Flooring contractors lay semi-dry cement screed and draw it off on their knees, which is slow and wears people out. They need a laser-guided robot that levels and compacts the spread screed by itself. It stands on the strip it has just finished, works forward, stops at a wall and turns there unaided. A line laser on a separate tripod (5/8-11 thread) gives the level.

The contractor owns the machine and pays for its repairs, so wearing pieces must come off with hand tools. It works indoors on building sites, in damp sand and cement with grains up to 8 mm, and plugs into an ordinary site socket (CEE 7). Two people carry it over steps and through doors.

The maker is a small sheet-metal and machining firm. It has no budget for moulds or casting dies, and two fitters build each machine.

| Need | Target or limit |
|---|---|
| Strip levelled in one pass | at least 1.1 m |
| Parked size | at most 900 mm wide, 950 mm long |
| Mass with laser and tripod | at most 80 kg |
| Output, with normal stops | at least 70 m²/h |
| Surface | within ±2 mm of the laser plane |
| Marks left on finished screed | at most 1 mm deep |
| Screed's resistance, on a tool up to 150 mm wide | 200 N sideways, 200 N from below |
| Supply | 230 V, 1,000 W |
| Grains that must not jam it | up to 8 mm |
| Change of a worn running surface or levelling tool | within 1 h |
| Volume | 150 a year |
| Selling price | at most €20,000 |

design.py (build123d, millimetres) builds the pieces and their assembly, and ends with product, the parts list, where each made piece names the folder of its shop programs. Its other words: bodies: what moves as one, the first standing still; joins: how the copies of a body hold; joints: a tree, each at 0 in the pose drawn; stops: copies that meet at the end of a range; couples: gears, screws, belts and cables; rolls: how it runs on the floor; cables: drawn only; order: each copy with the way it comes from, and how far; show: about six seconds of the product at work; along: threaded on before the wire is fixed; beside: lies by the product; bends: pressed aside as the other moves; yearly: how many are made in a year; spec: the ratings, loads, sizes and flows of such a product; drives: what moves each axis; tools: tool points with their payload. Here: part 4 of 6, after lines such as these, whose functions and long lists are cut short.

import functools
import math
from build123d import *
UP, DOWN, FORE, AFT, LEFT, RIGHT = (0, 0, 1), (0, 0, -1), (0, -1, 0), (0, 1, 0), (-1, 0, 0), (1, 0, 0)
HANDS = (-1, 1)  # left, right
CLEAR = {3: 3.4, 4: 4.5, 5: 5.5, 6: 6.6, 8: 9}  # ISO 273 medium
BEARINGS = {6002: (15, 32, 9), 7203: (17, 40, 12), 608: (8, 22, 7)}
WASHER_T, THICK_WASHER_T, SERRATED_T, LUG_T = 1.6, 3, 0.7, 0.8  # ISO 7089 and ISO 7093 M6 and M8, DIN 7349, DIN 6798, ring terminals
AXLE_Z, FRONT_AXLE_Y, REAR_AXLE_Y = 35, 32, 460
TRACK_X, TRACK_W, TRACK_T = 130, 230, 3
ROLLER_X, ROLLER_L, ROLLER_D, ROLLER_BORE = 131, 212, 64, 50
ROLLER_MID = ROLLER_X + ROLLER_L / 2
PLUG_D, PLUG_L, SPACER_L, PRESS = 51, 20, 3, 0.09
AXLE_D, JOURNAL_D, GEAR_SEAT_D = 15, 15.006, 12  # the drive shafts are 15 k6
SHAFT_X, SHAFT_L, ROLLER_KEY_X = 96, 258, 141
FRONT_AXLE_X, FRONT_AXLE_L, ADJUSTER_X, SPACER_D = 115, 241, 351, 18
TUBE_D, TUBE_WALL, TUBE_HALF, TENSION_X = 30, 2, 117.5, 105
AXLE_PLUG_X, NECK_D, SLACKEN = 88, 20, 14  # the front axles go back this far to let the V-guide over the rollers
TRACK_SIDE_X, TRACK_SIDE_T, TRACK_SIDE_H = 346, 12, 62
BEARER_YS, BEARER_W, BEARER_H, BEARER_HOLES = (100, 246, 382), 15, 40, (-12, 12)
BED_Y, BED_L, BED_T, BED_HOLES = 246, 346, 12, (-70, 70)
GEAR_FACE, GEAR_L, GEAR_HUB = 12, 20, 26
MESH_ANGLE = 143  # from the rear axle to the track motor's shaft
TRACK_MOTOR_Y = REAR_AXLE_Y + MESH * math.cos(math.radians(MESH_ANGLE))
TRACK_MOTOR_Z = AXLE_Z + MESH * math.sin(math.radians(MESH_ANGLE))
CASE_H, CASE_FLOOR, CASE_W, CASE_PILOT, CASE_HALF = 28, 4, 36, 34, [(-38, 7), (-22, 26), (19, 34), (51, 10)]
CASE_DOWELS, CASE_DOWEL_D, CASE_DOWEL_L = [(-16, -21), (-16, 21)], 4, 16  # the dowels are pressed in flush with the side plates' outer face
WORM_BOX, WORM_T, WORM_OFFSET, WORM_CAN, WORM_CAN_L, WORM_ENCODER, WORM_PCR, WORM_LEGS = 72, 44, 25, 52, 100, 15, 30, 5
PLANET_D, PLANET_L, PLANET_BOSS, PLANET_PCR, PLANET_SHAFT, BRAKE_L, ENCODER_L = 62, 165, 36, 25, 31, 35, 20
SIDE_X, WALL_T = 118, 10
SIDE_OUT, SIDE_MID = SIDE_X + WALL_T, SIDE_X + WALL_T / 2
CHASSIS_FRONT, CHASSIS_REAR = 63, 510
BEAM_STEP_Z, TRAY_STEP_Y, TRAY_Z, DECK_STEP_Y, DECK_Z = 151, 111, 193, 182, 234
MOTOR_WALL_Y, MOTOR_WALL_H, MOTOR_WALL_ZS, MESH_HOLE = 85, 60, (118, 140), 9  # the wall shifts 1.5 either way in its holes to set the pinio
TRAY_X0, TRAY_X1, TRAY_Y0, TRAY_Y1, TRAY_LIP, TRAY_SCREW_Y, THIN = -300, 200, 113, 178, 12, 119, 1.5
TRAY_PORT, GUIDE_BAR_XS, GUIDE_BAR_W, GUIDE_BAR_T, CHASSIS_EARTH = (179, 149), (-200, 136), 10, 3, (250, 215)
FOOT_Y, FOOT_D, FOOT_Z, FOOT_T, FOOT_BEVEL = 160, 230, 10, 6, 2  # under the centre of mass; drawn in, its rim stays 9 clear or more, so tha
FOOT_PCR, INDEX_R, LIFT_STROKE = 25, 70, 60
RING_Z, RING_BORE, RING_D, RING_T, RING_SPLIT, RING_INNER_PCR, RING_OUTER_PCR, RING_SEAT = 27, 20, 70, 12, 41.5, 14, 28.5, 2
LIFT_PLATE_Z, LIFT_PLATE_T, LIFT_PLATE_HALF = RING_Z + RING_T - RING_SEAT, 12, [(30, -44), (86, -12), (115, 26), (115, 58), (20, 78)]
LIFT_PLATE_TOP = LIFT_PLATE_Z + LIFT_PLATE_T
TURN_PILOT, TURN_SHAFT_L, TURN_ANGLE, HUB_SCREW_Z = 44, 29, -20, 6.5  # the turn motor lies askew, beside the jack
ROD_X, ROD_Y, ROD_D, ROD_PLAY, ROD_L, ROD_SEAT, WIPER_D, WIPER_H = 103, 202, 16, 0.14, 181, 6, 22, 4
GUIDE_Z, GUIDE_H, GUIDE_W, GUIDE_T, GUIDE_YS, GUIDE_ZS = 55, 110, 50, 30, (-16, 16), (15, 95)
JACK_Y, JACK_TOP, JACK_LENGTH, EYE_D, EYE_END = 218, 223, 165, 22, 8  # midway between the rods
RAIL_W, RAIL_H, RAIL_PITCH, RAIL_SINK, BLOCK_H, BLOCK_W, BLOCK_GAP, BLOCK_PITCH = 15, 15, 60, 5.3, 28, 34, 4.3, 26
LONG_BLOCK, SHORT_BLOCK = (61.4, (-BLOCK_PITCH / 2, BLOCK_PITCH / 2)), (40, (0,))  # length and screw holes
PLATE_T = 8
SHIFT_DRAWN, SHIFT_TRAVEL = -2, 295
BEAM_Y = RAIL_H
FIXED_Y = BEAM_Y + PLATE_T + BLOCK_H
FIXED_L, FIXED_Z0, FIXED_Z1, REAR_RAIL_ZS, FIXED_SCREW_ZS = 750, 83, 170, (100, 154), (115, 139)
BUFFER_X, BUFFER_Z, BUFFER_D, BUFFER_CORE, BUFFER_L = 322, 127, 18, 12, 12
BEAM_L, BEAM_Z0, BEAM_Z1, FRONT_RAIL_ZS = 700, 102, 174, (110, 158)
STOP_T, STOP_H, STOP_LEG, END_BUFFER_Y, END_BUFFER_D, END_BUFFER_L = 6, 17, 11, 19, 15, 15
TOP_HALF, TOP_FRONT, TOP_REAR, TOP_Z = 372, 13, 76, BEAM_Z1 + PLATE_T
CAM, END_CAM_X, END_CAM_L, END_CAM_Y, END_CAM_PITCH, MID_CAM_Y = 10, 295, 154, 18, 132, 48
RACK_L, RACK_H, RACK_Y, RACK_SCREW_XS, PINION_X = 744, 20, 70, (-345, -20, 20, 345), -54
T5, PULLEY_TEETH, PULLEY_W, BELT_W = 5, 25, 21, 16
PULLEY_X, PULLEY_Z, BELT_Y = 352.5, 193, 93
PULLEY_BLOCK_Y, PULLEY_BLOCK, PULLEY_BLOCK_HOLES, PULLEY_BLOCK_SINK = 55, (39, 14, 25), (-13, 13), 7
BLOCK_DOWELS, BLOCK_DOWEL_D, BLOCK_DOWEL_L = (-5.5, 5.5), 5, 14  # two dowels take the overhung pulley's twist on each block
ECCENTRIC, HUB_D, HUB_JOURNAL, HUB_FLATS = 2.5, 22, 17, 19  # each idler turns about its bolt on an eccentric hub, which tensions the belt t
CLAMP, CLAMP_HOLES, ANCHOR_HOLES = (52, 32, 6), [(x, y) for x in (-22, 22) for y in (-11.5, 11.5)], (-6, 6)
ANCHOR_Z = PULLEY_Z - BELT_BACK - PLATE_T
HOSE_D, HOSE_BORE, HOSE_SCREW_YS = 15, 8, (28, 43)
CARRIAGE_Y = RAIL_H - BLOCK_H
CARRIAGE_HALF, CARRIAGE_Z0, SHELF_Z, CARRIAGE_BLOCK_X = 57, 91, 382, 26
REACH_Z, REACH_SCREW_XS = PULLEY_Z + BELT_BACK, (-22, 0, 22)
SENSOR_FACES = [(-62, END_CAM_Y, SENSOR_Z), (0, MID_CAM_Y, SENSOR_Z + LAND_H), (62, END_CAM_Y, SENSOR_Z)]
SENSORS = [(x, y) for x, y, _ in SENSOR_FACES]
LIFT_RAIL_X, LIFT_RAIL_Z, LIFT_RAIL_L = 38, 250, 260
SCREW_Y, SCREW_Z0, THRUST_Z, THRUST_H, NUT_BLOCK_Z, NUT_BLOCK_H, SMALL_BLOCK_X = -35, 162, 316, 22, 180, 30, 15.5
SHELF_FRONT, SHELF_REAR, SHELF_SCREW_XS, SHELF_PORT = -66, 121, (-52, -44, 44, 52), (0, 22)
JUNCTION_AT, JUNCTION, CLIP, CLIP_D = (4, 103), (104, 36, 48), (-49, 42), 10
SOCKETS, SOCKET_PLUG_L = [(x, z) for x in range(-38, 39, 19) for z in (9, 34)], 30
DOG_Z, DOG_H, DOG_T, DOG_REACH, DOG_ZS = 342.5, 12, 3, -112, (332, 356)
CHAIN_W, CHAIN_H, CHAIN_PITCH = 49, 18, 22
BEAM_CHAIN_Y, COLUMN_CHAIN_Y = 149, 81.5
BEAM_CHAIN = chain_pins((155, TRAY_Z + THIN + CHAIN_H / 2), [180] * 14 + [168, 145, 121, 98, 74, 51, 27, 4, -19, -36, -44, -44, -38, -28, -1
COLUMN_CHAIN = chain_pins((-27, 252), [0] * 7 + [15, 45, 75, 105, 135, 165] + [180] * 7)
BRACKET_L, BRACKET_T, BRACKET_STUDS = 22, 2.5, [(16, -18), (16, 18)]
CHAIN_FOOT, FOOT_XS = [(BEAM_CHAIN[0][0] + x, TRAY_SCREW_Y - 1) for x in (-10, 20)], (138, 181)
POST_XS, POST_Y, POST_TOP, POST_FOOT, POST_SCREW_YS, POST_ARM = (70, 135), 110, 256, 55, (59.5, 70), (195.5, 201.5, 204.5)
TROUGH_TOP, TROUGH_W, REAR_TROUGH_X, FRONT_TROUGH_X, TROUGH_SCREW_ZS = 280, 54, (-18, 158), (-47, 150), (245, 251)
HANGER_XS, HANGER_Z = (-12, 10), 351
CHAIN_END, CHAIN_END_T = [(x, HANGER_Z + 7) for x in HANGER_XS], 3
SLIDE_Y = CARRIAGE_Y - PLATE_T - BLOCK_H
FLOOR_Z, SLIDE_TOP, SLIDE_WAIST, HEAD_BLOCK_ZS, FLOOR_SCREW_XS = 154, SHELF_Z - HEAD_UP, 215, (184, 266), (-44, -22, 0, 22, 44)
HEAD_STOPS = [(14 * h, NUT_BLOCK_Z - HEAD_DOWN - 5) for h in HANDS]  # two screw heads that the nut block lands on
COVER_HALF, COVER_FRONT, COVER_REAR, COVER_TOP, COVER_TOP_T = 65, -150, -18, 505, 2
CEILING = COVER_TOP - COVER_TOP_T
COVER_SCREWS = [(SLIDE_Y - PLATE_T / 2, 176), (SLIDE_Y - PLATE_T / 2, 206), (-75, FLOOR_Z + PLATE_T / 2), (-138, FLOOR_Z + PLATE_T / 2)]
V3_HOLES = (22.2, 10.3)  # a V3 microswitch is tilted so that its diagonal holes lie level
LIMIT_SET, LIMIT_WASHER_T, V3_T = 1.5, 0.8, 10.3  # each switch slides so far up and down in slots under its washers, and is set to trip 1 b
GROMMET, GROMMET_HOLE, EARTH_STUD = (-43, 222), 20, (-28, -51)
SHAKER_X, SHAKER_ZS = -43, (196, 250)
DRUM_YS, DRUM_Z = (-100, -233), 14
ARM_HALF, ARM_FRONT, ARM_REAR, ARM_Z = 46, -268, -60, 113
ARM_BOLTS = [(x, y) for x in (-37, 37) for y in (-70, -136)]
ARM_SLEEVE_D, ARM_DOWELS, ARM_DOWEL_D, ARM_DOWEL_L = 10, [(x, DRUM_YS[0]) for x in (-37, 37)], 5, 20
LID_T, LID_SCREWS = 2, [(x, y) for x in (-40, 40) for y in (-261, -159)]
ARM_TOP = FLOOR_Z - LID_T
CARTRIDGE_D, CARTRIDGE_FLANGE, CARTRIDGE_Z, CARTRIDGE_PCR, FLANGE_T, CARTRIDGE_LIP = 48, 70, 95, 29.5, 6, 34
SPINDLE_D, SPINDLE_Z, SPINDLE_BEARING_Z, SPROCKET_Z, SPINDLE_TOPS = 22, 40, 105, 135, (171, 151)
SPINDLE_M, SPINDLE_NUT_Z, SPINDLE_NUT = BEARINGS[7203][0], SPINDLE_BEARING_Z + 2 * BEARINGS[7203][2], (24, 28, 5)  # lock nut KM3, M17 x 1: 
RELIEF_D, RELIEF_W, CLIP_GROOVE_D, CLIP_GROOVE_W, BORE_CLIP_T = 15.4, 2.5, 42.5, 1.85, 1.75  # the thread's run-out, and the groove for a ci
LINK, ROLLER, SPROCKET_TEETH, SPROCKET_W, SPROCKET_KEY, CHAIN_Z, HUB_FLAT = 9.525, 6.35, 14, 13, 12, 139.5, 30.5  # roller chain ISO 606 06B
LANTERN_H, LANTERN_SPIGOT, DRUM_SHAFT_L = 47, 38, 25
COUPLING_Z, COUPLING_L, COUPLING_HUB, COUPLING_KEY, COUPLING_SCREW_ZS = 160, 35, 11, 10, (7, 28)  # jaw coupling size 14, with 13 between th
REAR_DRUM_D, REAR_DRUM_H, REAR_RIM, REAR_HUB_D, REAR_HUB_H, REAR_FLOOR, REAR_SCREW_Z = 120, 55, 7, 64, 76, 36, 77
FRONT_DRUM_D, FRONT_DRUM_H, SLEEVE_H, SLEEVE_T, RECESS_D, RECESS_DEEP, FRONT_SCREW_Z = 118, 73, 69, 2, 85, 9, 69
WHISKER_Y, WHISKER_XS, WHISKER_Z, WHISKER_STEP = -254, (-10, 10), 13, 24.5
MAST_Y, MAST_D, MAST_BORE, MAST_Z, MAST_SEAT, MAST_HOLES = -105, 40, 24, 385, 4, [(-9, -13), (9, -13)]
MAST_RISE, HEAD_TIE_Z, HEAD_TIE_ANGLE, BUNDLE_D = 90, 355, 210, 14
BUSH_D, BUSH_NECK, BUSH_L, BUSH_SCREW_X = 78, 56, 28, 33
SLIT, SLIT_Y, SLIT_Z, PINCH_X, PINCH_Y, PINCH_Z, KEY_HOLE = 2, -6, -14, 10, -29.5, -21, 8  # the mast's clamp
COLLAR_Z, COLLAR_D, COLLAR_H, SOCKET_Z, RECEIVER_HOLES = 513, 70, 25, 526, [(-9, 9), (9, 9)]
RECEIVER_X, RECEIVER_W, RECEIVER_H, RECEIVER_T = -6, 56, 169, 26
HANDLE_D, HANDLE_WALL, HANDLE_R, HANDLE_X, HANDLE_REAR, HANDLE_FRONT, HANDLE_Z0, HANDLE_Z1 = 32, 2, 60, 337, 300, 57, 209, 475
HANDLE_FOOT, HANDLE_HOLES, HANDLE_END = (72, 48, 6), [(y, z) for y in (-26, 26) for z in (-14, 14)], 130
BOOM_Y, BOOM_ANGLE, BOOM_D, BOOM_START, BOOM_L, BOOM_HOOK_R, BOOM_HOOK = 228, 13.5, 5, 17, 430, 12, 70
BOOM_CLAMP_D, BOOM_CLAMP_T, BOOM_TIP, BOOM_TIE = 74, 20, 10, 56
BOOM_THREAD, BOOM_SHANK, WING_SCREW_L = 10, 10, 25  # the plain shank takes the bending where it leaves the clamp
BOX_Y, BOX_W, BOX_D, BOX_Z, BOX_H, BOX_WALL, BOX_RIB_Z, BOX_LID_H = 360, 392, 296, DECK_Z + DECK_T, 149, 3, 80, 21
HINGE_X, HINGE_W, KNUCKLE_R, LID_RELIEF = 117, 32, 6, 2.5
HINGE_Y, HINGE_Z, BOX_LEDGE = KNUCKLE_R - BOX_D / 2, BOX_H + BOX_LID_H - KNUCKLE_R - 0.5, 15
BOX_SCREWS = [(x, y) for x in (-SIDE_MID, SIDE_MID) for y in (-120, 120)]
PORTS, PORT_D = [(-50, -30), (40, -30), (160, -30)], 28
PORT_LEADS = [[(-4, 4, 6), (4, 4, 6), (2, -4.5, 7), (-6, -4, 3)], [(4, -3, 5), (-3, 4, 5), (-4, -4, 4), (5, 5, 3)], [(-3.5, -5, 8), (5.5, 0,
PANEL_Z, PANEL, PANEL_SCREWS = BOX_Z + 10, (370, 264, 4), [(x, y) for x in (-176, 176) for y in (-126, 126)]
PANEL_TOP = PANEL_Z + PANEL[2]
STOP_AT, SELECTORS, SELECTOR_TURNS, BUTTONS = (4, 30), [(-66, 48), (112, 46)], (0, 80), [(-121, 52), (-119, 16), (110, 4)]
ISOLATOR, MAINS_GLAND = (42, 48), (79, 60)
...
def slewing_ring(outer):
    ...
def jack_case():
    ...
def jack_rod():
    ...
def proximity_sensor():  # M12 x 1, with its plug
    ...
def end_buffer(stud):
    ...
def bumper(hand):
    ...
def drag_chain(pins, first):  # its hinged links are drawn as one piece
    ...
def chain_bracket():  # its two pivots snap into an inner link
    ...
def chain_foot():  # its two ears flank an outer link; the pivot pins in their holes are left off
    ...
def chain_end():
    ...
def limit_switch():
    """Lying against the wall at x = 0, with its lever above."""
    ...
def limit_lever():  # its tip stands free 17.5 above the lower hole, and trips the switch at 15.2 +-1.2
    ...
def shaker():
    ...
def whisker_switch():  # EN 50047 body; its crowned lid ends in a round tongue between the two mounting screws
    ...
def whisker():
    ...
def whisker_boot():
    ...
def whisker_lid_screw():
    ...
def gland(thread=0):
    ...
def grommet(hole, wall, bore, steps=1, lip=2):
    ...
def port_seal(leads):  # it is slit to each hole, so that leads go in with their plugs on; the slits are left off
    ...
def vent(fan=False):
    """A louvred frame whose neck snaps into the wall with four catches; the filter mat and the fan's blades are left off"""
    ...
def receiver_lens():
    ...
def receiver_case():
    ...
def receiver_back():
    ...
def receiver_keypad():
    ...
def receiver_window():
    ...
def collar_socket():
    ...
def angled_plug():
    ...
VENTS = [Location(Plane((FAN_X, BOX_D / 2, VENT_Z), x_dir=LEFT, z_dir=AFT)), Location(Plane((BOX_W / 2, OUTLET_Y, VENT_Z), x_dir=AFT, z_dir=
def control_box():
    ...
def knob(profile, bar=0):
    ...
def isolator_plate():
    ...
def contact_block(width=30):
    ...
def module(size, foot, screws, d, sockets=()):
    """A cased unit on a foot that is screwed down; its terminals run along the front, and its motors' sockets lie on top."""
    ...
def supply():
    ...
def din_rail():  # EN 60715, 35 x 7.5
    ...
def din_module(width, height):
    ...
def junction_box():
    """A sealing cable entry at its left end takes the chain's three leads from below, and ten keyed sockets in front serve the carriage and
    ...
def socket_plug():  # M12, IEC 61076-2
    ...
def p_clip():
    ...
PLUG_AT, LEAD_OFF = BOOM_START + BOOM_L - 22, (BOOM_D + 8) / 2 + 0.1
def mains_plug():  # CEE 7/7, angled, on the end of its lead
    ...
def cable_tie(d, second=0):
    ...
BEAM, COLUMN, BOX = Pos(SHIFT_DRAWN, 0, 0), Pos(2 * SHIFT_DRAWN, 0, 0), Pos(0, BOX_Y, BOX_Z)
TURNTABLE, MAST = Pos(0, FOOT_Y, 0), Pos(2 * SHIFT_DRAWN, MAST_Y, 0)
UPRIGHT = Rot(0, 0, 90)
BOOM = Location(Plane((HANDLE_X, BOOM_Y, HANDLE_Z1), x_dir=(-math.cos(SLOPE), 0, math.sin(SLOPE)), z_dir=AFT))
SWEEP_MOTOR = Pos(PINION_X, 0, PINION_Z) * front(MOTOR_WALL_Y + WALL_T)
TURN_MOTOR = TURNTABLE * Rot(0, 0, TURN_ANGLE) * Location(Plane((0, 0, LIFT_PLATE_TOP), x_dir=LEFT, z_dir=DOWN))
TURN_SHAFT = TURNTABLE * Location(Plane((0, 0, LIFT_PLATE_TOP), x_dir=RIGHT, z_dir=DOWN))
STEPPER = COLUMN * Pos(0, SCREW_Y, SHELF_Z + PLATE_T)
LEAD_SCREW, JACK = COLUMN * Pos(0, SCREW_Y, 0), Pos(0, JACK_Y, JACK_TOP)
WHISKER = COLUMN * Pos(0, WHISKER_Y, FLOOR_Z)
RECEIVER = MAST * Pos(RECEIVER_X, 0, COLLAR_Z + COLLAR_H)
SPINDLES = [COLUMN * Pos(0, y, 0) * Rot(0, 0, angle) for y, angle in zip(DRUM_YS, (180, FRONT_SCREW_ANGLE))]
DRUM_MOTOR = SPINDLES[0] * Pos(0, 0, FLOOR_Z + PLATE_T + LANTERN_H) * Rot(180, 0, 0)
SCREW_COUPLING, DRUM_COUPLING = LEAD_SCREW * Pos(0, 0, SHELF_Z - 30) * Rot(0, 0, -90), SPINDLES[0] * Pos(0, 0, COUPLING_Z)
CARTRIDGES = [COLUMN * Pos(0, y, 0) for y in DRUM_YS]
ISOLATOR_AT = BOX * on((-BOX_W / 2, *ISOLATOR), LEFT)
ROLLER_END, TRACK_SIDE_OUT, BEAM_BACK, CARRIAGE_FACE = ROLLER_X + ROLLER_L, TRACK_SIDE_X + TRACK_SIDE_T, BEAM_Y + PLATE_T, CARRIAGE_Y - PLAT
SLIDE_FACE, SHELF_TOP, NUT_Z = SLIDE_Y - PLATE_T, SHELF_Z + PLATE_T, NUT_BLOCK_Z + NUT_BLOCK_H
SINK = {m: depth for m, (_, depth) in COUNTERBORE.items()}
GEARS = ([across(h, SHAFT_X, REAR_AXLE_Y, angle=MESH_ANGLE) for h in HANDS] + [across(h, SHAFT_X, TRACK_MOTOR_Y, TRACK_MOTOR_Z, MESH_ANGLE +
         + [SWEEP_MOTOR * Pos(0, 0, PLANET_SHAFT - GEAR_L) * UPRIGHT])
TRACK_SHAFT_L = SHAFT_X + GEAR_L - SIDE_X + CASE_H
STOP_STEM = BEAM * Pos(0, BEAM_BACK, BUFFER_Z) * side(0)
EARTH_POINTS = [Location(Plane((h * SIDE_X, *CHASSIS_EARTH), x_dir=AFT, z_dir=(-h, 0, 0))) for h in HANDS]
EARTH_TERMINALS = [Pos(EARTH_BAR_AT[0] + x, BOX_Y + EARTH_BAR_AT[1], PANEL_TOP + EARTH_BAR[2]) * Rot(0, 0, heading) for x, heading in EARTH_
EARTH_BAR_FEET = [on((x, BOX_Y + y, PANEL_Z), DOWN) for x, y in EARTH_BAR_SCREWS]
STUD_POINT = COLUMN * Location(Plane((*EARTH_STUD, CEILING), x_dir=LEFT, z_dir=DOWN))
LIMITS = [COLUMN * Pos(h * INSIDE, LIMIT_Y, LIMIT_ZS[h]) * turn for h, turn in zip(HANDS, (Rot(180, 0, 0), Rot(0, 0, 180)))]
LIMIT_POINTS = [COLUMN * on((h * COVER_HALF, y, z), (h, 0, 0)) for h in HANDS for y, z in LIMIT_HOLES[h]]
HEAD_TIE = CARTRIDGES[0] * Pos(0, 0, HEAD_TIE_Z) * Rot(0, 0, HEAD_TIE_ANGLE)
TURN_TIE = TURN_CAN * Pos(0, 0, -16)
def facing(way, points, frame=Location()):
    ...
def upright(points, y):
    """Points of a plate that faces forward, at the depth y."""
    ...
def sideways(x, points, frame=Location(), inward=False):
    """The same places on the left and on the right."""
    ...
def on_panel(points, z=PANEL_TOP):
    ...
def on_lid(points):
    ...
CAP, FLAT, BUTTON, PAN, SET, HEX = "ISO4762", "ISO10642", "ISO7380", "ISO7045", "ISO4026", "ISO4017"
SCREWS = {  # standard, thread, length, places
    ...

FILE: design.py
    "Stop bar screw": (CAP, 4, 10, facing(FORE, upright(STOP_SCREWS, BEAM_Y + SINK[4]), BEAM)),
    "Front rail screw": (CAP, 4, 16, facing(FORE, upright(FRONT_RAIL_HOLES, RAIL_SINK), BEAM)),
    "Top plate screw": (FLAT, 4, 16, facing(UP, level(TOP_SCREWS + RACK_SCREWS, TOP_Z), BEAM)),
    "Cam screw": (FLAT, 3, 16, facing(UP, level(CAM_HOLES, TOP_Z + CAM), BEAM)),
    "Post screw": (FLAT, 4, 16, facing(DOWN, level(POST_SCREWS, BEAM_Z1), BEAM)),
    "Trough screw": (BUTTON, 3, 8, facing(AFT, [(x, POST_Y + WALL_T + THIN, TROUGH_SCREW_ZS[0]) for x in POST_XS], BEAM) + facing(FORE, [(x, POST_Y - THIN, TROUGH_SCREW_ZS[1]) for x in POST_XS], BEAM)),
    "Pulley block screw": (CAP, 5, 25, facing(UP, level(PULLEY_BLOCK_SCREWS, TOP_Z + PULLEY_BLOCK[2] - PULLEY_BLOCK_SINK), BEAM)),
    "Pulley bolt": (BUTTON, 8, 55, facing(AFT, [(h * PULLEY_X, BELT_Y + PULLEY_W / 2 + 0.5, PULLEY_Z + ECCENTRIC) for h in HANDS], BEAM)),
    "Bumper screw": (PAN, 3, 10, sideways(TOP_HALF + 3.5, [(y, BEAM_Z1 + PLATE_T / 2) for y in HOSE_SCREW_YS], BEAM)),
    "Carriage block screw": (CAP, 4, 8, facing(FORE, upright(CARRIAGE_BLOCK_HOLES, CARRIAGE_FACE + SINK[4]), COLUMN)),
    "Belt arm screw": (CAP, 4, 12, facing(FORE, upright(REACH_SCREWS, CARRIAGE_FACE + SINK[4]), COLUMN)),
    "Upper clamp screw": (CAP, 4, 16, facing(UP, level(CLAMP_HOLES, REACH_Z + PLATE_T), COLUMN * Pos(0, BELT_Y, 0))),
    "Lift rail screw": (CAP, 4, 16, facing(FORE, upright(LIFT_RAIL_HOLES, CARRIAGE_FACE - RAIL_H + RAIL_SINK), COLUMN)),
    "Head stop": (CAP, 6, 8, facing(FORE, upright(HEAD_STOPS, CARRIAGE_FACE), COLUMN)),
    "Thrust block screw": (CAP, 4, 16, facing(AFT, upright(THRUST_SCREWS, CARRIAGE_Y), COLUMN)),
    "Screw coupling set screw": (SET, 4, 8, facing(RIGHT, [(10.5, 0, 6), (11.5, 0, 24)], SCREW_COUPLING)),
    "Shelf screw": (CAP, 4, 16, facing(UP, level(SHELF_SCREWS, SHELF_TOP), COLUMN)),
    "Stepper screw": (CAP, 4, 12, facing(UP, level(NEMA_HOLES, 5), STEPPER)),
    "Junction box screw": (CAP, 4, 16, facing(DOWN, level(JUNCTION_SCREWS, SHELF_Z), COLUMN)),
    "Clip bolt": (HEX, 6, 10, facing(UP, level([CLIP], SHELF_TOP + 3.1), COLUMN)),
    "Hanger screw": (CAP, 4, 10, facing(AFT, [(x, SHELF_REAR + DOG_T, SHELF_Z + PLATE_T / 2) for x in HANGER_XS], COLUMN)),
    "Chain end screw": (CAP, 4, 10, facing(AFT, upright(CHAIN_END, SHELF_REAR + DOG_T), COLUMN)),
    "Chain foot screw": (FLAT, 3, 10, facing(UP, level(CHAIN_FOOT, TRAY_Z + THIN + GUIDE_BAR_T))),

    "Dog screw": (BUTTON, 4, 10, sideways(CARRIAGE_HALF + DOG_T, [(CARRIAGE_Y - PLATE_T / 2, z) for z in DOG_ZS], COLUMN)),
    "Head block screw": (CAP, 4, 8, facing(FORE, upright(HEAD_BLOCK_HOLES, SLIDE_FACE + SINK[4]), COLUMN)),
    "Nut block screw": (CAP, 4, 12, facing(FORE, upright(NUT_BLOCK_SCREWS, SLIDE_FACE + SINK[4]), COLUMN)),
    "Lead nut screw": (CAP, 4, 12, facing(UP, [(h * SMALL_BLOCK_X, SCREW_Y, NUT_Z + 5) for h in HANDS], COLUMN)),
    "Floor screw": (CAP, 5, 12, facing(DOWN, level(FLOOR_SCREWS, FLOOR_Z + SINK[5]), COLUMN)),
    "Drum motor screw": (CAP, 5, 60, facing(DOWN, level(DRUM_MOTOR_HOLES, FLOOR_Z + SINK[5]), CARTRIDGES[0])),
    "Drum coupling set screw": (SET, 4, 6, facing(RIGHT, [(13.5, 0, z) for z in COUPLING_SCREW_ZS], DRUM_COUPLING)),
    "Shaker screw": (CAP, 4, 10, facing(FORE, [(SHAKER_X, SLIDE_FACE - 4, z) for z in SHAKER_ZS], COLUMN)),
    "Arm bolt": (CAP, 6, 50, facing(DOWN, level(ARM_BOLTS, ARM_Z - WASHER_T), COLUMN)),
    "Cartridge screw": (FLAT, 4, 16, [at * on(p, DOWN) for at in CARTRIDGES for p in level(CARTRIDGE_HOLES, ARM_Z - FLANGE_T)]),
    "Rear drum screw": (CAP, 8, 40, [SPINDLES[0] * on((HUB_FLAT + WASHER_T, 0, REAR_SCREW_Z), RIGHT)]),
    "Front drum screw": (BUTTON, 6, 60, [SPINDLES[1] * on((FRONT_DRUM_D / 2, 0, FRONT_SCREW_Z), RIGHT)]),
    "Arm lid screw": (PAN, 3, 10, facing(UP, level(LID_SCREWS, FLOOR_Z), COLUMN)),
    "Whisker switch screw": (PAN, 4, 30, facing(UP, [(x, 0, WHISKER_STEP) for x in WHISKER_XS], WHISKER)),
    "Cover screw": (PAN, 4, 6, sideways(COVER_HALF, COVER_SCREWS, COLUMN)),
    "Limit switch screw": (PAN, 3, 16, [at * Pos(0, 0, LIMIT_WASHER_T) for at in LIMIT_POINTS]),
    "Earth stud": (PAN, 4, 12, [STUD_POINT * Pos(0, 0, SERRATED_T + LUG_T)]),
    "Bush screw": (PAN, 4, 12, facing(UP, [(h * BUSH_SCREW_X, 0, COVER_TOP) for h in HANDS], MAST)),
    "Mast clamp screw": (CAP, 5, 25, facing(RIGHT, [(PINCH_X, PINCH_Y, CEILING + PINCH_Z)], MAST)),
    "Collar screw": (FLAT, 4, 30, facing(UP, level(MAST_HOLES, COLLAR_Z + COLLAR_H), MAST)),
    "Receiver screw": (CAP, 3, 25, facing(DOWN, level(RECEIVER_HOLES, COLLAR_Z + MAST_SEAT + SINK[3]), MAST)),
    "Box screw": (CAP, 5, 16, facing(UP, level(BOX_SCREWS, BOX_WALL), BOX)),
    "Panel screw": (PAN, 4, 12, on_panel(PANEL_SCREWS)),
    "Supply screw": (PAN, 4, 8, facing(DOWN, [(SUPPLY_AT[0] + x, BOX_Y + SUPPLY_AT[1], PANEL_Z) for x in SUPPLY_HOLES])),
    "Driver screw": (PAN, 3, 6, on_panel(PANEL_M3, PANEL_TOP + 3)),
    "Board screw": (PAN, 3, 16, on_panel(BOARD_POSTS, PANEL_TOP + SPACER_H + BOARD[2])),
    "Module screw": (PAN, 4, 8, on_panel(PANEL_M4[:-2], PANEL_TOP + 3) + on_panel(PANEL_M4[-2:], PANEL_TOP + 1)),
    "Earth screw": (CAP, 5, 10, [at * Pos(0, 0, SERRATED_T + LUG_T) for at in EARTH_TERMINALS] + [at * Pos(0, 0, SERRATED_T) for at in EARTH_BAR_FEET]),
    "Chassis earth screw": (CAP, 5, 10, [at * Pos(0, 0, SERRATED_T + LUG_T) for at in EARTH_POINTS]),
    "Latch screw": (PAN, 4, 12, facing(AFT, [(h * HINGE_X, BOX_D / 2 + 3, BOX_H - 12) for h in HANDS], BOX)),
}
AT = {
    **{name: places for name, (*_, places) in SCREWS.items()},
    "Roller tube": [across(h, ROLLER_X, y) for y in (REAR_AXLE_Y, FRONT_AXLE_Y) for h in HANDS],
    "Drive plug": [at for h in HANDS for at in (across(-h, -ROLLER_X, REAR_AXLE_Y, angle=MESH_ANGLE), across(h, ROLLER_END, REAR_AXLE_Y, angle=MESH_ANGLE))],
    "Idler plug": [at for h in HANDS for at in (across(-h, -ROLLER_X, FRONT_AXLE_Y), across(h, ROLLER_END, FRONT_AXLE_Y))],
    "Drive shaft": GEARS[:2],
    "Roller key": [at * Pos(0, 0, ROLLER_KEY_X - SHAFT_X) for at in GEARS[:2]],
    "Rear bearing": [across(h, x, REAR_AXLE_Y) for h in HANDS for x in (SIDE_OUT - BEARINGS[6002][2], TRACK_SIDE_X)],
    "Front bearing": [across(h, x, FRONT_AXLE_Y) for h in HANDS for x in (ROLLER_X, ROLLER_END - BEARINGS[6002][2])],
    "Axle plug": [across(h, AXLE_PLUG_X, FRONT_AXLE_Y) for h in HANDS],
    "Front axle": [across(h, FRONT_AXLE_X, FRONT_AXLE_Y) for h in HANDS],
    "Spacer tube": [across(h, ROLLER_X + BEARINGS[6002][2], FRONT_AXLE_Y) for h in HANDS],
    "Axle spacer": [across(h, ROLLER_END, FRONT_AXLE_Y) for h in HANDS],
    "Roller spacer": [across(h, x, REAR_AXLE_Y) for h in HANDS for x in (SIDE_OUT, ROLLER_END)],
    "Adjuster nut": facing(AFT, [(h * ADJUSTER_X, FRONT_AXLE_Y + AXLE_D / 2, AXLE_Z) for h in HANDS]),
    "Tension nut": facing(FORE, [(h * TENSION_X, FRONT_AXLE_Y - TUBE_D / 2, AXLE_Z) for h in HANDS]),
    "Gear case": GEAR_CASES,
    "Case dowel": sideways(SIDE_OUT - CASE_DOWEL_L, CASE_DOWEL_HOLES),
    "Motor wall washer": sideways(SIDE_OUT, MOTOR_WALL_SCREWS),
    "Handle washer": sideways(SIDE_OUT + HANDLE_FOOT[2], HANDLE_SCREWS),
    "Chassis earth washer": EARTH_POINTS,
    "Earth washer": [at * Pos(0, 0, LUG_T) for at in EARTH_TERMINALS] + EARTH_BAR_FEET,
    "Earth lug": [at * Pos(0, 0, SERRATED_T) for at in EARTH_POINTS] + EARTH_TERMINALS,
    "Boom tie": [BOOM * Location(Plane((x, 0, 0), x_dir=way, z_dir=RIGHT)) for x, way in ((PLUG_AT + 8, DOWN), (BOOM_TIE, AFT))],
    "Bearer": [Pos(h * ROLLER_MID, y, AXLE_Z) for h in HANDS for y in BEARER_YS],
    "Slider bed": [Pos(h * ROLLER_MID, BED_Y, TRACK_T) for h in HANDS],
    "Track side": [across(h, TRACK_SIDE_X, FRONT_AXLE_Y) for h in HANDS],
    "Track belt": [across(h, TRACK_X, FRONT_AXLE_Y) for h in HANDS],
    "Track motor shaft": [at * Pos(0, 0, SIDE_X - CASE_H - SHAFT_X) for at in GEARS[2:4]],
    "Gear": GEARS[:4],
    "Gear key": [at * Pos(0, 0, GEAR_L / 2) for at in GEARS],
    "Handle foot": [across(h, SIDE_OUT, HANDLE_REAR, HANDLE_Z0) for h in HANDS],
    "Guide rod": [Pos(h * ROD_X, ROD_Y, LIFT_PLATE_TOP - ROD_SEAT) for h in HANDS],
    "Guide block": [Pos(h * ROD_X, ROD_Y, GUIDE_Z) * Rot(0, 0, 90 - 90 * h) for h in HANDS],
    "Jack nut": [JACK * on((0, EYE_D / 2, 0), AFT), JACK * on((EYE_D / 2, 0, -JACK_LENGTH), RIGHT)],
    "Rear rail": [Pos(0, 0, z) * front(FIXED_Y) for z in REAR_RAIL_ZS],
    "Buffer": [Pos(h * BUFFER_X, 0, BUFFER_Z) * front(FIXED_Y) for h in HANDS],
    "Beam block": [BEAM * Pos(x, 0, z) * front(FIXED_Y) for x, z in BEAM_BLOCKS],
    "Front rail": [BEAM * Pos(0, 0, z) * front(BEAM_Y) for z in FRONT_RAIL_ZS],
    "End cam": [BEAM * Pos(h * END_CAM_X, END_CAM_Y, TOP_Z) for h in HANDS],
    "Pulley block": [BEAM * Pos(h * PULLEY_X, PULLEY_BLOCK_Y, TOP_Z) for h in HANDS],
    "Bumper washer": sideways(TOP_HALF + 3, [(y, BEAM_Z1 + PLATE_T / 2) for y in HOSE_SCREW_YS], BEAM),
    "Chain post": [BEAM * side(x) for x in POST_XS],
    "Bracket stud": [BEAM * at * Pos(x, y, -CHAIN_H / 2 - THIN) for at in BRACKETS for x, y in BRACKET_STUDS],
    "Bracket nut": [BEAM * at * Pos(x, y, BRACKET_T - CHAIN_H / 2) for at in BRACKETS for x, y in BRACKET_STUDS],
    "Chain end nut": facing(FORE, upright(CHAIN_END, SHELF_REAR - CHAIN_END_T), COLUMN),
    "Socket plug": [COLUMN * Pos(JUNCTION_AT[0] + x, 0, SHELF_TOP + z) * front(JUNCTION_AT[1] - JUNCTION[1] / 2) for x, z in SOCKETS],
    "Chain foot nut": facing(DOWN, level(CHAIN_FOOT, TRAY_Z)),
    "Block dowel": facing(UP, level(PULLEY_BLOCK_DOWELS, BEAM_Z1), BEAM),
    "Idler hub": [BEAM * Location(Plane((h * PULLEY_X, BELT_Y - PULLEY_W / 2, PULLEY_Z), x_dir=UP, z_dir=AFT)) for h in HANDS],
    "Carriage block": [COLUMN * Pos(x, 0, z) * front(BEAM_Y) for x, z in CARRIAGE_BLOCKS],
    "Sweep sensor": facing(UP, SENSOR_FACES, COLUMN),
    "Sensor nut": facing(UP, level(SENSORS, REACH_Z + PLATE_T), COLUMN) + facing(DOWN, level(SENSORS, REACH_Z), COLUMN),
    "Index sensor nut": [TURNTABLE * Pos(INDEX_R, 0, z) for z in (LIFT_PLATE_TOP, LIFT_PLATE_Z - 6)],
    "Lift rail": [COLUMN * Pos(h * LIFT_RAIL_X, 0, LIFT_RAIL_Z) * front(CARRIAGE_FACE) * UPRIGHT for h in HANDS],
    "Thrust bearing": [LEAD_SCREW * Pos(0, 0, THRUST_Z), LEAD_SCREW * on((0, 0, THRUST_Z + THRUST_H), DOWN)],
    "Limit dog": [COLUMN * side(x) for x in (-CARRIAGE_HALF - DOG_T, CARRIAGE_HALF)],
    "Head block": [COLUMN * Pos(x, 0, z) * front(CARRIAGE_FACE) * UPRIGHT for x, z in HEAD_BLOCKS],
    "Arm washer": facing(DOWN, level(ARM_BOLTS, ARM_Z), COLUMN),
    "Arm sleeve": facing(UP, level(ARM_BOLTS, ARM_Z), COLUMN),
    "Arm dowel": facing(DOWN, level(ARM_DOWELS, FLOOR_Z + PLATE_T), COLUMN),
    "Coupling key": [DRUM_COUPLING * Pos(0, 0, z) for z in (COUPLING_HUB / 2, COUPLING_L - COUPLING_HUB / 2)],
    "Receiver vial": [RECEIVER * on((-7, 0.5, RECEIVER_H - 1.75), RIGHT), RECEIVER * Pos(7 - RECEIVER_W / 2, -7.75, 48.5)],
    "Cartridge": [at * Pos(0, 0, ARM_Z) for at in CARTRIDGES],
    "Spindle bearing": [at * Pos(0, 0, SPINDLE_BEARING_Z + k * BEARINGS[7203][2]) for at in CARTRIDGES for k in (0, 1)],
    "Bore circlip": [at * Pos(0, 0, SPINDLE_BEARING_Z - BORE_CLIP_T) for at in CARTRIDGES],
    "Spindle seal": [at * Pos(0, 0, CARTRIDGE_Z + 1) for at in CARTRIDGES],
    "Spindle nut": [at * Pos(0, 0, SPINDLE_NUT_Z) for at in SPINDLES],
    "Drum sprocket": [at * Pos(0, 0, SPROCKET_Z) for at in SPINDLES],
    "Sprocket key": [at * Pos(0, 0, SPROCKET_Z + SPROCKET_W / 2) for at in SPINDLES],
    "Sprocket circlip": [at * Pos(0, 0, SPROCKET_Z + SPROCKET_W) for at in SPINDLES],
    "Whisker switch nut": facing(DOWN, [(x, 0, -LID_T) for x in WHISKER_XS], WHISKER),
    "Limit switch": [at * Rot(-math.degrees(math.atan2(V3_HOLES[1], V3_HOLES[0])), 0, 0) for at in LIMITS],
    "Limit switch washer": LIMIT_POINTS,
    "Nut strip": [at * side(V3_T) for at in LIMITS],
    "Earth nut": facing(UP, [(*EARTH_STUD, COVER_TOP + z) for z in (0, 3.2)], COLUMN),
    "Panel grommet": on_panel(PORTS),
    "Motor driver": on_panel(DRIVERS),
    "Driver plug": on_panel([p for at in DRIVERS for p in shifted(at, DRIVER_SOCKETS)], PANEL_TOP + DRIVER_H),
    "Board spacer": on_panel(BOARD_POSTS),
    "Hinge pin": sideways(HINGE_X - 20, [(HINGE_Y, HINGE_Z)], BOX),
    "Selector": [at * Rot(0, 0, turn) for at, turn in zip(on_lid(SELECTORS), SELECTOR_TURNS)],
    "Button": on_lid(BUTTONS),
    "Contact block": [at * Pos(0, 0, -BOX_WALL) * UPRIGHT for at in on_lid([STOP_AT, *SELECTORS, *BUTTONS])],
}
SAME_PLACE = {"Buffer core": "Buffer", "Limit lever": "Limit switch", "Button cap": "Button", "Rod wiper": "Guide block",
              **{f"{name} inner": name for name in ("Rear bearing", "Front bearing", "Thrust bearing", "Spindle bearing")}}
AT.update({name: AT[other] for name, other in SAME_PLACE.items()})


def screw(name):
    standard, m, length, _ = SCREWS[name]
    return {CAP: cap_screw, FLAT: flat_screw, BUTTON: button_screw, PAN: pan_screw, SET: set_screw, HEX: hex_bolt}[standard](m, length)


if __name__ == "__main__":
    assembly = Compound(children=[
        # chassis
        side(-SIDE_X) * make_left_side(),  # Left side-1
        side(SIDE_X) * make_right_side(),  # Right side-1
        front(CHASSIS_FRONT + WALL_T) * make_front_wall(),  # Front wall-1
        front(MOTOR_WALL_Y + WALL_T) * make_motor_wall(),  # Motor wall-1
        *[at * sleeve(6.4, 17, THICK_WASHER_T) for at in AT["Motor wall washer"]],  # Motor wall washer
        front(JACK_Y + WALL_T / 2) * make_cross_bar(),  # Cross bar-1
        Location() * make_deck(),  # Deck-1
        Location() * make_pan(),  # Pan-1
        Location() * make_tray(),  # Tray-1
        Pos(0, TRAY_SCREW_Y, TRAY_Z + THIN) * make_chain_guide(),  # Chain guide-1
        Location() * make_handle(),  # Handle-1
        *[at * make_handle_foot() for at in AT["Handle foot"]],  # Handle foot
        *[at * sleeve(6.4, 11, SERRATED_T) for at in AT["Handle washer"]],  # Handle washer
        BOOM * make_boom_clamp(),  # Boom clamp-1
        BOOM * on((0, -HANDLE_D / 2 - WING_SCREW_L, 0), FORE) * wing_screw(),  # Boom screw-1
        BOOM * make_boom(),  # Boom-1
        BOOM * Pos(PLUG_AT, 0, -LEAD_OFF) * mains_plug(),  # Mains plug-1
        *[at * cable_tie(BOOM_D, 8) for at in AT["Boom tie"]],  # Boom tie
        Pos(HANDLE_X - HANDLE_R, HANDLE_REAR, HANDLE_Z0 + HANDLE_R) * Rot(0, 45, 0) * Pos(HANDLE_R, 0, 0) * Rot(0, 0, 180) * cable_tie(HANDLE_D + 0.2),  # Handle tie-1
        # tracks
        *[at * make_roller_tube() for at in AT["Roller tube"]],  # Roller tube
        *[at * make_drive_plug() for at in AT["Drive plug"]],  # Drive plug
        *[at * make_idler_plug() for at in AT["Idler plug"]],  # Idler plug
        *[at * make_drive_shaft() for at in AT["Drive shaft"]],  # Drive shaft
        *[at * parallel_key(5, 18, 4.5) for at in AT["Roller key"]],  # Roller key
        *[at * outer_ring(6002) for at in AT["Rear bearing"]],  # Rear bearing
        *[at * inner_ring(6002) for at in AT["Rear bearing"]],  # Rear bearing inner
        *[at * outer_ring(6002) for at in AT["Front bearing"]],  # Front bearing
        *[at * inner_ring(6002) for at in AT["Front bearing"]],  # Front bearing inner
        across(1, 0, FRONT_AXLE_Y) * make_tension_tube(),  # Tension tube-1
        *[at * make_axle_plug() for at in AT["Axle plug"]],  # Axle plug
        *[at * make_front_axle() for at in AT["Front axle"]],  # Front axle
        *[at * sleeve(AXLE_D + 0.1, NECK_D, SPACER_L) for at in AT["Axle spacer"]],  # Axle spacer
        *[at * sleeve(AXLE_D + 0.1, NECK_D, SPACER_L) for at in AT["Roller spacer"]],  # Roller spacer
        *[at * nut(5, 8, 4.7) for at in AT["Adjuster nut"]],  # Adjuster nut
        *[at * nut(8, 13, 4) for at in AT["Tension nut"]],  # Tension nut
        *[at * make_spacer_tube() for at in AT["Spacer tube"]],  # Spacer tube
        *[at * make_bearer() for at in AT["Bearer"]],  # Bearer
        *[at * make_slider_bed() for at in AT["Slider bed"]],  # Slider bed
        *[at * make_track_side() for at in AT["Track side"]],  # Track side
        *[at * track_belt() for at in AT["Track belt"]],  # Track belt
        across(-1, SIDE_X - CASE_H, TRACK_MOTOR_Y, TRACK_MOTOR_Z) * worm_motor(MESH_ANGLE, -1, CASE_PILOT - 0.04),  # Left track motor-1
        across(1, SIDE_X - CASE_H, TRACK_MOTOR_Y, TRACK_MOTOR_Z) * worm_motor(MESH_ANGLE, 1, CASE_PILOT - 0.04),  # Right track motor-1
        AT["Track motor shaft"][0] * output_shaft(-WORM_LEGS - 12, TRACK_SHAFT_L),  # Left track motor shaft-1
        AT["Track motor shaft"][1] * output_shaft(-WORM_LEGS - 12, TRACK_SHAFT_L),  # Right track motor shaft-1
        *[at * make_gear_case() for at in AT["Gear case"]],  # Gear case
        *[at * pin(CASE_DOWEL_D, CASE_DOWEL_L) for at in AT["Case dowel"]],  # Case dowel
        *[at * make_gear() for at in AT["Gear"]],  # Gear
        *[at * parallel_key(4, 16, 3.5) for at in AT["Gear key"]],  # Gear key
        # lift and turn unit
        *[at * make_guide_block() for at in AT["Guide block"]],  # Guide block
        *[at * sleeve(ROD_D - ROD_PLAY, WIPER_D, WIPER_H) for at in AT["Guide block"]],  # Rod wiper
        JACK * jack_case(),  # Jack-1
        JACK * jack_rod(),  # Jack rod-1
        *[at * nut(6, 10, 5.2, 1.8) for at in AT["Jack nut"]],  # Jack nut
        TURNTABLE * Pos(0, 0, LIFT_PLATE_Z) * make_lift_plate(),  # Lift plate-1
        *[at * make_guide_rod() for at in AT["Guide rod"]],  # Guide rod
        Pos(0, JACK_Y, LIFT_PLATE_TOP) * side(-WALL_T / 2) * make_jack_lug(),  # Jack lug-1
        TURNTABLE * Pos(INDEX_R, 0, FOOT_Z + FOOT_T + 5) * proximity_sensor(),  # Index sensor-1
        *[at * nut(12, 18, 6) for at in AT["Index sensor nut"]],  # Index sensor nut
        TURN_MOTOR * worm_motor(30, pilot=TURN_PILOT - 0.04),  # Turn motor-1
        TURN_SHAFT * output_shaft(-WORM_LEGS - 12, TURN_SHAFT_L),  # Turn motor shaft-1
        TURN_TIE * cable_tie(WORM_CAN + 0.2, PORT_LEADS[1][1][2]),  # Turn motor tie-1
        TURN_SHAFT * Pos(0, 0, TURN_SHAFT_L - GEAR_L / 2) * parallel_key(4, 16, 3.5),  # Hub key-1
        TURNTABLE * Pos(0, 0, RING_Z) * Rot(0, 0, TURN_ANGLE) * slewing_ring(True),  # Slewing ring-1
        TURNTABLE * Pos(0, 0, RING_Z) * slewing_ring(False),  # Slewing ring inner-1
        TURNTABLE * Pos(0, 0, FOOT_Z + FOOT_T) * make_foot_hub(),  # Foot hub-1
        TURNTABLE * Pos(0, 0, FOOT_Z) * make_foot(),  # Foot-1
        # beam
        SWEEP_MOTOR * planetary_motor(braked=True),  # Sweep motor-1
        SWEEP_MOTOR * UPRIGHT * output_shaft(-12, PLANET_SHAFT),  # Sweep motor shaft-1
        GEARS[4] * make_pinion(),  # Pinion-1
        front(CHASSIS_FRONT) * make_fixed_plate(),  # Fixed plate-1
        *[at * profile_rail(FIXED_L) for at in AT["Rear rail"]],  # Rear rail
        *[at * sleeve(BUFFER_CORE, BUFFER_D, BUFFER_L) for at in AT["Buffer"]],  # Buffer
        *[at * sleeve(6.4, BUFFER_CORE, BUFFER_L) for at in AT["Buffer"]],  # Buffer core
        Pos(0, BELT_Y, ANCHOR_Z) * make_belt_anchor(),  # Belt anchor-1
        Pos(0, BELT_Y, ANCHOR_Z + PLATE_T + 1) * make_lower_clamp(),  # Lower clamp-1
        COLUMN * Pos(0, BELT_Y, REACH_Z - 1) * Rot(180, 0, 0) * make_upper_clamp(),  # Upper clamp-1
        *[at * rail_block(*LONG_BLOCK) for at in AT["Beam block"]],  # Beam block
        BEAM * front(BEAM_BACK) * make_beam_plate(),  # Beam plate-1

        BEAM * front(BEAM_BACK + STOP_T) * make_stop_bar(),  # Stop bar-1
        STOP_STEM * make_stop_stem(),  # Stop stem-1
        STOP_STEM * on((END_BUFFER_Y, 0, -STOP_T / 2), DOWN) * end_buffer(stud=True),  # Left end buffer-1
        STOP_STEM * on((END_BUFFER_Y, 0, STOP_T / 2), UP) * end_buffer(stud=False),  # Right end buffer-1
        *[at * profile_rail(BEAM_L) for at in AT["Front rail"]],  # Front rail
        BEAM * Pos(0, 0, BEAM_Z1) * make_top_plate(),  # Top plate-1
        BEAM * Pos(0, RACK_Y, BEAM_Z1 - RACK_H) * make_rack(),  # Rack-1
        *[at * make_end_cam() for at in AT["End cam"]],  # End cam
        BEAM * Pos(0, MID_CAM_Y, TOP_Z) * make_middle_cam(),  # Middle cam-1
        *[at * pin(BLOCK_DOWEL_D, BLOCK_DOWEL_L) for at in AT["Block dowel"]],  # Block dowel
        *[at * make_pulley_block() for at in AT["Pulley block"]],  # Pulley block
        *[at * idler_hub() for at in AT["Idler hub"]],  # Idler hub
        AT["Idler hub"][0] * pulley(HUB_JOURNAL + 0.1),  # Left idler pulley-1
        AT["Idler hub"][1] * pulley(HUB_JOURNAL + 0.1),  # Right idler pulley-1
        BEAM * Pos(0, 0, PULLEY_Z) * front(BELT_Y) * timing_belt(2 * PULLEY_X, SHIFT_DRAWN + T5 / 2),  # Sweep belt-1
        BEAM * Pos(-TOP_HALF, 0, BEAM_Z1 + PLATE_T / 2) * bumper(-1),  # Left bumper-1
        BEAM * Pos(TOP_HALF, 0, BEAM_Z1 + PLATE_T / 2) * bumper(1),  # Right bumper-1
        *[at * sleeve(3.2, 7, 0.5) for at in AT["Bumper washer"]],  # Bumper washer
        # drag chains
        *[at * make_chain_post() for at in AT["Chain post"]],  # Chain post
        BEAM * make_rear_trough(),  # Rear trough-1
        BEAM * make_front_trough(),  # Front trough-1
        *[at * clinch_stud() for at in AT["Bracket stud"]],  # Bracket stud
        BEAM * BRACKETS[0] * chain_bracket(),  # Beam chain bracket-1
        BEAM * BRACKETS[1] * chain_bracket(),  # Column chain bracket-1
        *[at * nut(3, 5.5, 2.4) for at in AT["Bracket nut"]],  # Bracket nut
        front(BEAM_CHAIN_Y) * drag_chain(BEAM_CHAIN, 0),  # Beam chain-1
        front(COLUMN_CHAIN_Y) * drag_chain(COLUMN_CHAIN, 1),  # Column chain-1
        Location() * chain_foot(),  # Chain foot-1
        COLUMN * chain_end(),  # Chain end-1
        *[at * nut(3, 5.5, 2.4) for at in AT["Chain foot nut"]],  # Chain foot nut
        *[at * nut(4, 7, 3.2) for at in AT["Chain end nut"]],  # Chain end nut
        Pos(*TRAY_PORT, TRAY_Z + THIN) * grommet(PORT_D, THIN, 22, lip=1),  # Tray grommet-1
        # carriage
        *[at * rail_block(*SHORT_BLOCK) for at in AT["Carriage block"]],  # Carriage block
        COLUMN * front(CARRIAGE_Y) * make_carriage_plate(),  # Carriage plate-1
        COLUMN * Pos(0, 0, REACH_Z) * make_belt_arm(),  # Belt arm-1
        *[at * proximity_sensor() for at in AT["Sweep sensor"]],  # Sweep sensor
        *[at * nut(12, 18, 6) for at in AT["Sensor nut"]],  # Sensor nut
        *[at * profile_rail(LIFT_RAIL_L) for at in AT["Lift rail"]],  # Lift rail
        LEAD_SCREW * Pos(0, 0, THRUST_Z) * make_thrust_block(),  # Thrust block-1
        *[at * flanged_ring() for at in AT["Thrust bearing"]],  # Thrust bearing
        *[at * inner_ring(608) for at in AT["Thrust bearing"]],  # Thrust bearing inner
        LEAD_SCREW * Pos(0, 0, THRUST_Z + BEARINGS[608][2]) * sleeve(8.2, 12, THRUST_H - 2 * BEARINGS[608][2]),  # Thrust spacer-1
        LEAD_SCREW * Rot(0, 0, -90) * lead_screw(),  # Lead screw-1
        LEAD_SCREW * Pos(0, 0, THRUST_Z + THRUST_H) * sleeve(8.1, 12, 1),  # Thrust shim-1
        LEAD_SCREW * Pos(0, 0, THRUST_Z + THRUST_H + 1) * nut(8, 13, 6.8, 2.2),  # Thrust nut-1
        SCREW_COUPLING * coupling(25, 30, 6, 8, (6, 24)),  # Screw coupling-1
        COLUMN * Pos(0, 0, SHELF_Z) * make_shelf(),  # Shelf-1
        STEPPER * stepper(),  # Stepper-1
        STEPPER * Rot(0, 0, -90) * Rot(180, 0, 0) * output_shaft(-12, 21, key=0, d=8),  # Stepper shaft-1
        COLUMN * Pos(*JUNCTION_AT, SHELF_TOP) * junction_box(),  # Junction box-1
        *[at * socket_plug() for at in AT["Socket plug"]],  # Socket plug
        COLUMN * Pos(*CLIP, SHELF_TOP) * p_clip(),  # Cable clip-1
        COLUMN * Pos(*CLIP, SHELF_TOP + 1.5) * sleeve(6.4, 12, WASHER_T),  # Clip washer-1
        COLUMN * front(SHELF_REAR + DOG_T) * make_chain_hanger(),  # Chain hanger-1
        *[at * make_limit_dog() for at in AT["Limit dog"]],  # Limit dog
        # head
        *[at * rail_block(*SHORT_BLOCK) for at in AT["Head block"]],  # Head block
        COLUMN * front(SLIDE_Y) * make_slide_plate(),  # Slide plate-1
        LEAD_SCREW * Pos(0, 0, NUT_BLOCK_Z) * make_nut_block(),  # Nut block-1
        LEAD_SCREW * Pos(0, 0, NUT_Z) * lead_nut(),  # Lead nut-1
        COLUMN * Pos(0, 0, FLOOR_Z) * make_floor_plate(),  # Floor plate-1
        SPINDLES[0] * Pos(0, 0, FLOOR_Z + PLATE_T) * make_lantern(),  # Lantern-1
        DRUM_MOTOR * planetary_motor(),  # Drum motor-1
        DRUM_MOTOR * output_shaft(-12, DRUM_SHAFT_L, COUPLING_KEY, COUPLING_HUB),  # Drum motor shaft-1
        DRUM_COUPLING * drum_coupling(),  # Drum coupling-1
        *[at * parallel_key(4, COUPLING_KEY, 3.5) for at in AT["Coupling key"]],  # Coupling key
        COLUMN * Pos(SHAKER_X, 0, sum(SHAKER_ZS) / 2) * front(SLIDE_FACE) * shaker(),  # Shaker-1
        COLUMN * make_arm(),  # Arm-1
        *[at * sleeve(CLEAR[6], ARM_SLEEVE_D, ARM_TOP - ARM_Z) for at in AT["Arm sleeve"]],  # Arm sleeve
        *[at * pin(ARM_DOWEL_D, ARM_DOWEL_L) for at in AT["Arm dowel"]],  # Arm dowel
        *[at * sleeve(6.4, 18, WASHER_T) for at in AT["Arm washer"]],  # Arm washer
        *[at * make_cartridge() for at in AT["Cartridge"]],  # Cartridge
        *[at * outer_ring(7203) for at in AT["Spindle bearing"]],  # Spindle bearing
        *[at * inner_ring(7203) for at in AT["Spindle bearing"]],  # Spindle bearing inner
        *[at * sleeve(35, CLIP_GROOVE_D, BORE_CLIP_T, 9) for at in AT["Bore circlip"]],  # Bore circlip
        *[at * sleeve(SPINDLE_D, BEARINGS[7203][1], 7) for at in AT["Spindle seal"]],  # Spindle seal
        *[at * spindle_nut() for at in AT["Spindle nut"]],  # Spindle nut
        SPINDLES[0] * make_rear_spindle(),  # Rear spindle-1
        SPINDLES[1] * make_front_spindle(),  # Front spindle-1
        *[at * sprocket() for at in AT["Drum sprocket"]],  # Drum sprocket
        *[at * parallel_key(4, SPROCKET_KEY, 3.5) for at in AT["Sprocket key"]],  # Sprocket key
        *[at * sleeve(11.5, 15, 1, 2.5) for at in AT["Sprocket circlip"]],  # Sprocket circlip
        COLUMN * Pos(0, sum(DRUM_YS) / 2, CHAIN_Z) * UPRIGHT * roller_chain(DRUM_YS[0] - DRUM_YS[1]),  # Drum chain-1
        SPINDLES[0] * Pos(0, 0, DRUM_Z) * make_rear_drum(),  # Rear drum-1
        SPINDLES[0] * on((HUB_FLAT, 0, REAR_SCREW_Z), RIGHT) * sleeve(8.4, 16, WASHER_T),  # Drum washer-1
        SPINDLES[1] * Pos(0, 0, DRUM_Z) * make_front_drum(),  # Front drum-1
        SPINDLES[1] * Pos(0, 0, DRUM_Z) * make_drum_sleeve(),  # Drum sleeve-1
        COLUMN * lid_cord(),  # Lid cord-1
        COLUMN * Pos(0, 0, ARM_TOP) * make_arm_lid(),  # Arm lid-1
        WHISKER * whisker_switch(),  # Whisker switch-1
        WHISKER * on((0, -9.5, WHISKER_Z), FORE) * whisker(),  # Whisker-1
        WHISKER * on((0, -9.5, WHISKER_Z), FORE) * whisker_boot(),  # Whisker boot-1
        WHISKER * Pos(0, -2, 29) * whisker_lid_screw(),  # Whisker lid screw-1
        WHISKER * on((0, 49, 16), AFT) * gland(),  # Whisker gland-1
        *[at * nut(4, 7, 3.2) for at in AT["Whisker switch nut"]],  # Whisker switch nut
        HEAD_TIE * cable_tie(PLANET_D - 1.8, BUNDLE_D),  # Head tie-1
        COLUMN * make_cover(),  # Cover-1
        COLUMN * Pos(0, 0, CEILING) * make_cover_top(),  # Cover top-1
        *[at * limit_switch() for at in AT["Limit switch"]],  # Limit switch
        *[at * limit_lever() for at in AT["Limit switch"]],  # Limit lever
        *[at * make_nut_strip() for at in AT["Nut strip"]],  # Nut strip
        *[at * sleeve(3.2, 9, LIMIT_WASHER_T) for at in AT["Limit switch washer"]],  # Limit switch washer
        *[at * nut(4, 7, 3.2) for at in AT["Earth nut"]],  # Earth nut
        STUD_POINT * sleeve(4.3, 8, SERRATED_T),  # Stud washer-1
        STUD_POINT * Pos(0, 0, SERRATED_T) * ring_terminal(4),  # Stud lug-1
        COLUMN * on((GROMMET[0], COVER_FRONT, GROMMET[1]), FORE) * grommet(GROMMET_HOLE, THIN, 6.4, 4),  # Cover grommet-1
        MAST * Pos(0, 0, CEILING) * make_mast_bush(),  # Mast bush-1
        MAST * Pos(0, 0, MAST_Z) * make_mast(),  # Mast-1
        MAST * Pos(0, 0, COLLAR_Z) * make_collar(),  # Collar-1
        MAST * on((COLLAR_D / 2, 0, SOCKET_Z), RIGHT) * collar_socket(),  # Collar socket-1
        MAST * Pos(COLLAR_D / 2, 0, SOCKET_Z) * angled_plug(),  # Receiver plug-1
        RECEIVER * receiver_case(),  # Receiver-1
        RECEIVER * receiver_back(),  # Receiver back-1
        RECEIVER * receiver_keypad(),  # Receiver keypad-1
        RECEIVER * receiver_window(),  # Receiver window-1
        RECEIVER * receiver_lens(),  # Receiver lens-1
        *[at * sleeve(0, 4.5, 15) for at in AT["Receiver vial"]],  # Receiver vial
        # control box
        BOX * control_box(),  # Control box-1
        BOX * Pos(*PORTS[0], BOX_WALL) * port_seal(PORT_LEADS[0]),  # Left port seal-1
        BOX * Pos(*PORTS[1], BOX_WALL) * port_seal(PORT_LEADS[1]),  # Middle port seal-1
        BOX * Pos(*PORTS[2], BOX_WALL) * port_seal(PORT_LEADS[2]),  # Right port seal-1
        BOX * VENTS[0] * vent(fan=True),  # Filter fan-1
        BOX * VENTS[1] * vent(),  # Outlet filter-1
        *[at * sleeve(5.3, 10, SERRATED_T) for at in AT["Chassis earth washer"]],  # Chassis earth washer
        *[at * ring_terminal(5) for at in AT["Earth lug"]],  # Earth lug
        BOX * on((BOX_W / 2 - BOX_WALL, *MAINS_GLAND), LEFT) * nut(16, 22, 5),  # Gland nut-1
        BOX * on((BOX_W / 2, *MAINS_GLAND), RIGHT) * gland(16),  # Mains gland-1
        ISOLATOR_AT * isolator_plate(),  # Isolator-1
        ISOLATOR_AT * UPRIGHT * knob([(0, 20), (19.5, 20), (19.5, 27), (0, 27)], 14),  # Isolator knob-1
        ISOLATOR_AT * Pos(0, 0, -BOX_WALL) * contact_block(40),  # Isolator contacts-1
        Pos(0, BOX_Y, PANEL_Z) * make_panel(),  # Panel-1
        *[at * grommet(PORT_D, PANEL[2], 22) for at in AT["Panel grommet"]],  # Panel grommet
        on_panel([EARTH_BAR_AT])[0] * earth_bar(),  # Earth bar-1
        *[at * sleeve(5.3, 10, SERRATED_T) for at in AT["Earth washer"]],  # Earth washer
        on_panel([SUPPLY_AT])[0] * supply(),  # Supply-1
        on_panel([FILTER_AT])[0] * UPRIGHT * module((50, 45, 30), (76, 45), [(-32, 0), (32, 0)], CLEAR[4]),  # Mains filter-1
        on_panel([DIN_AT])[0] * din_rail(),  # DIN rail-1
        on_panel([DIN_AT])[0] * Pos(DIN_XS["Breaker"], 0, 0) * din_module(18, 76),  # Breaker-1
        on_panel([DIN_AT])[0] * Pos(DIN_XS["Logic supply"], 0, 0) * din_module(22.5, 90),  # Logic supply-1
        on_panel([DIN_AT])[0] * Pos(DIN_XS["Safety relay"], 0, 0) * din_module(22.5, 100),  # Safety relay-1
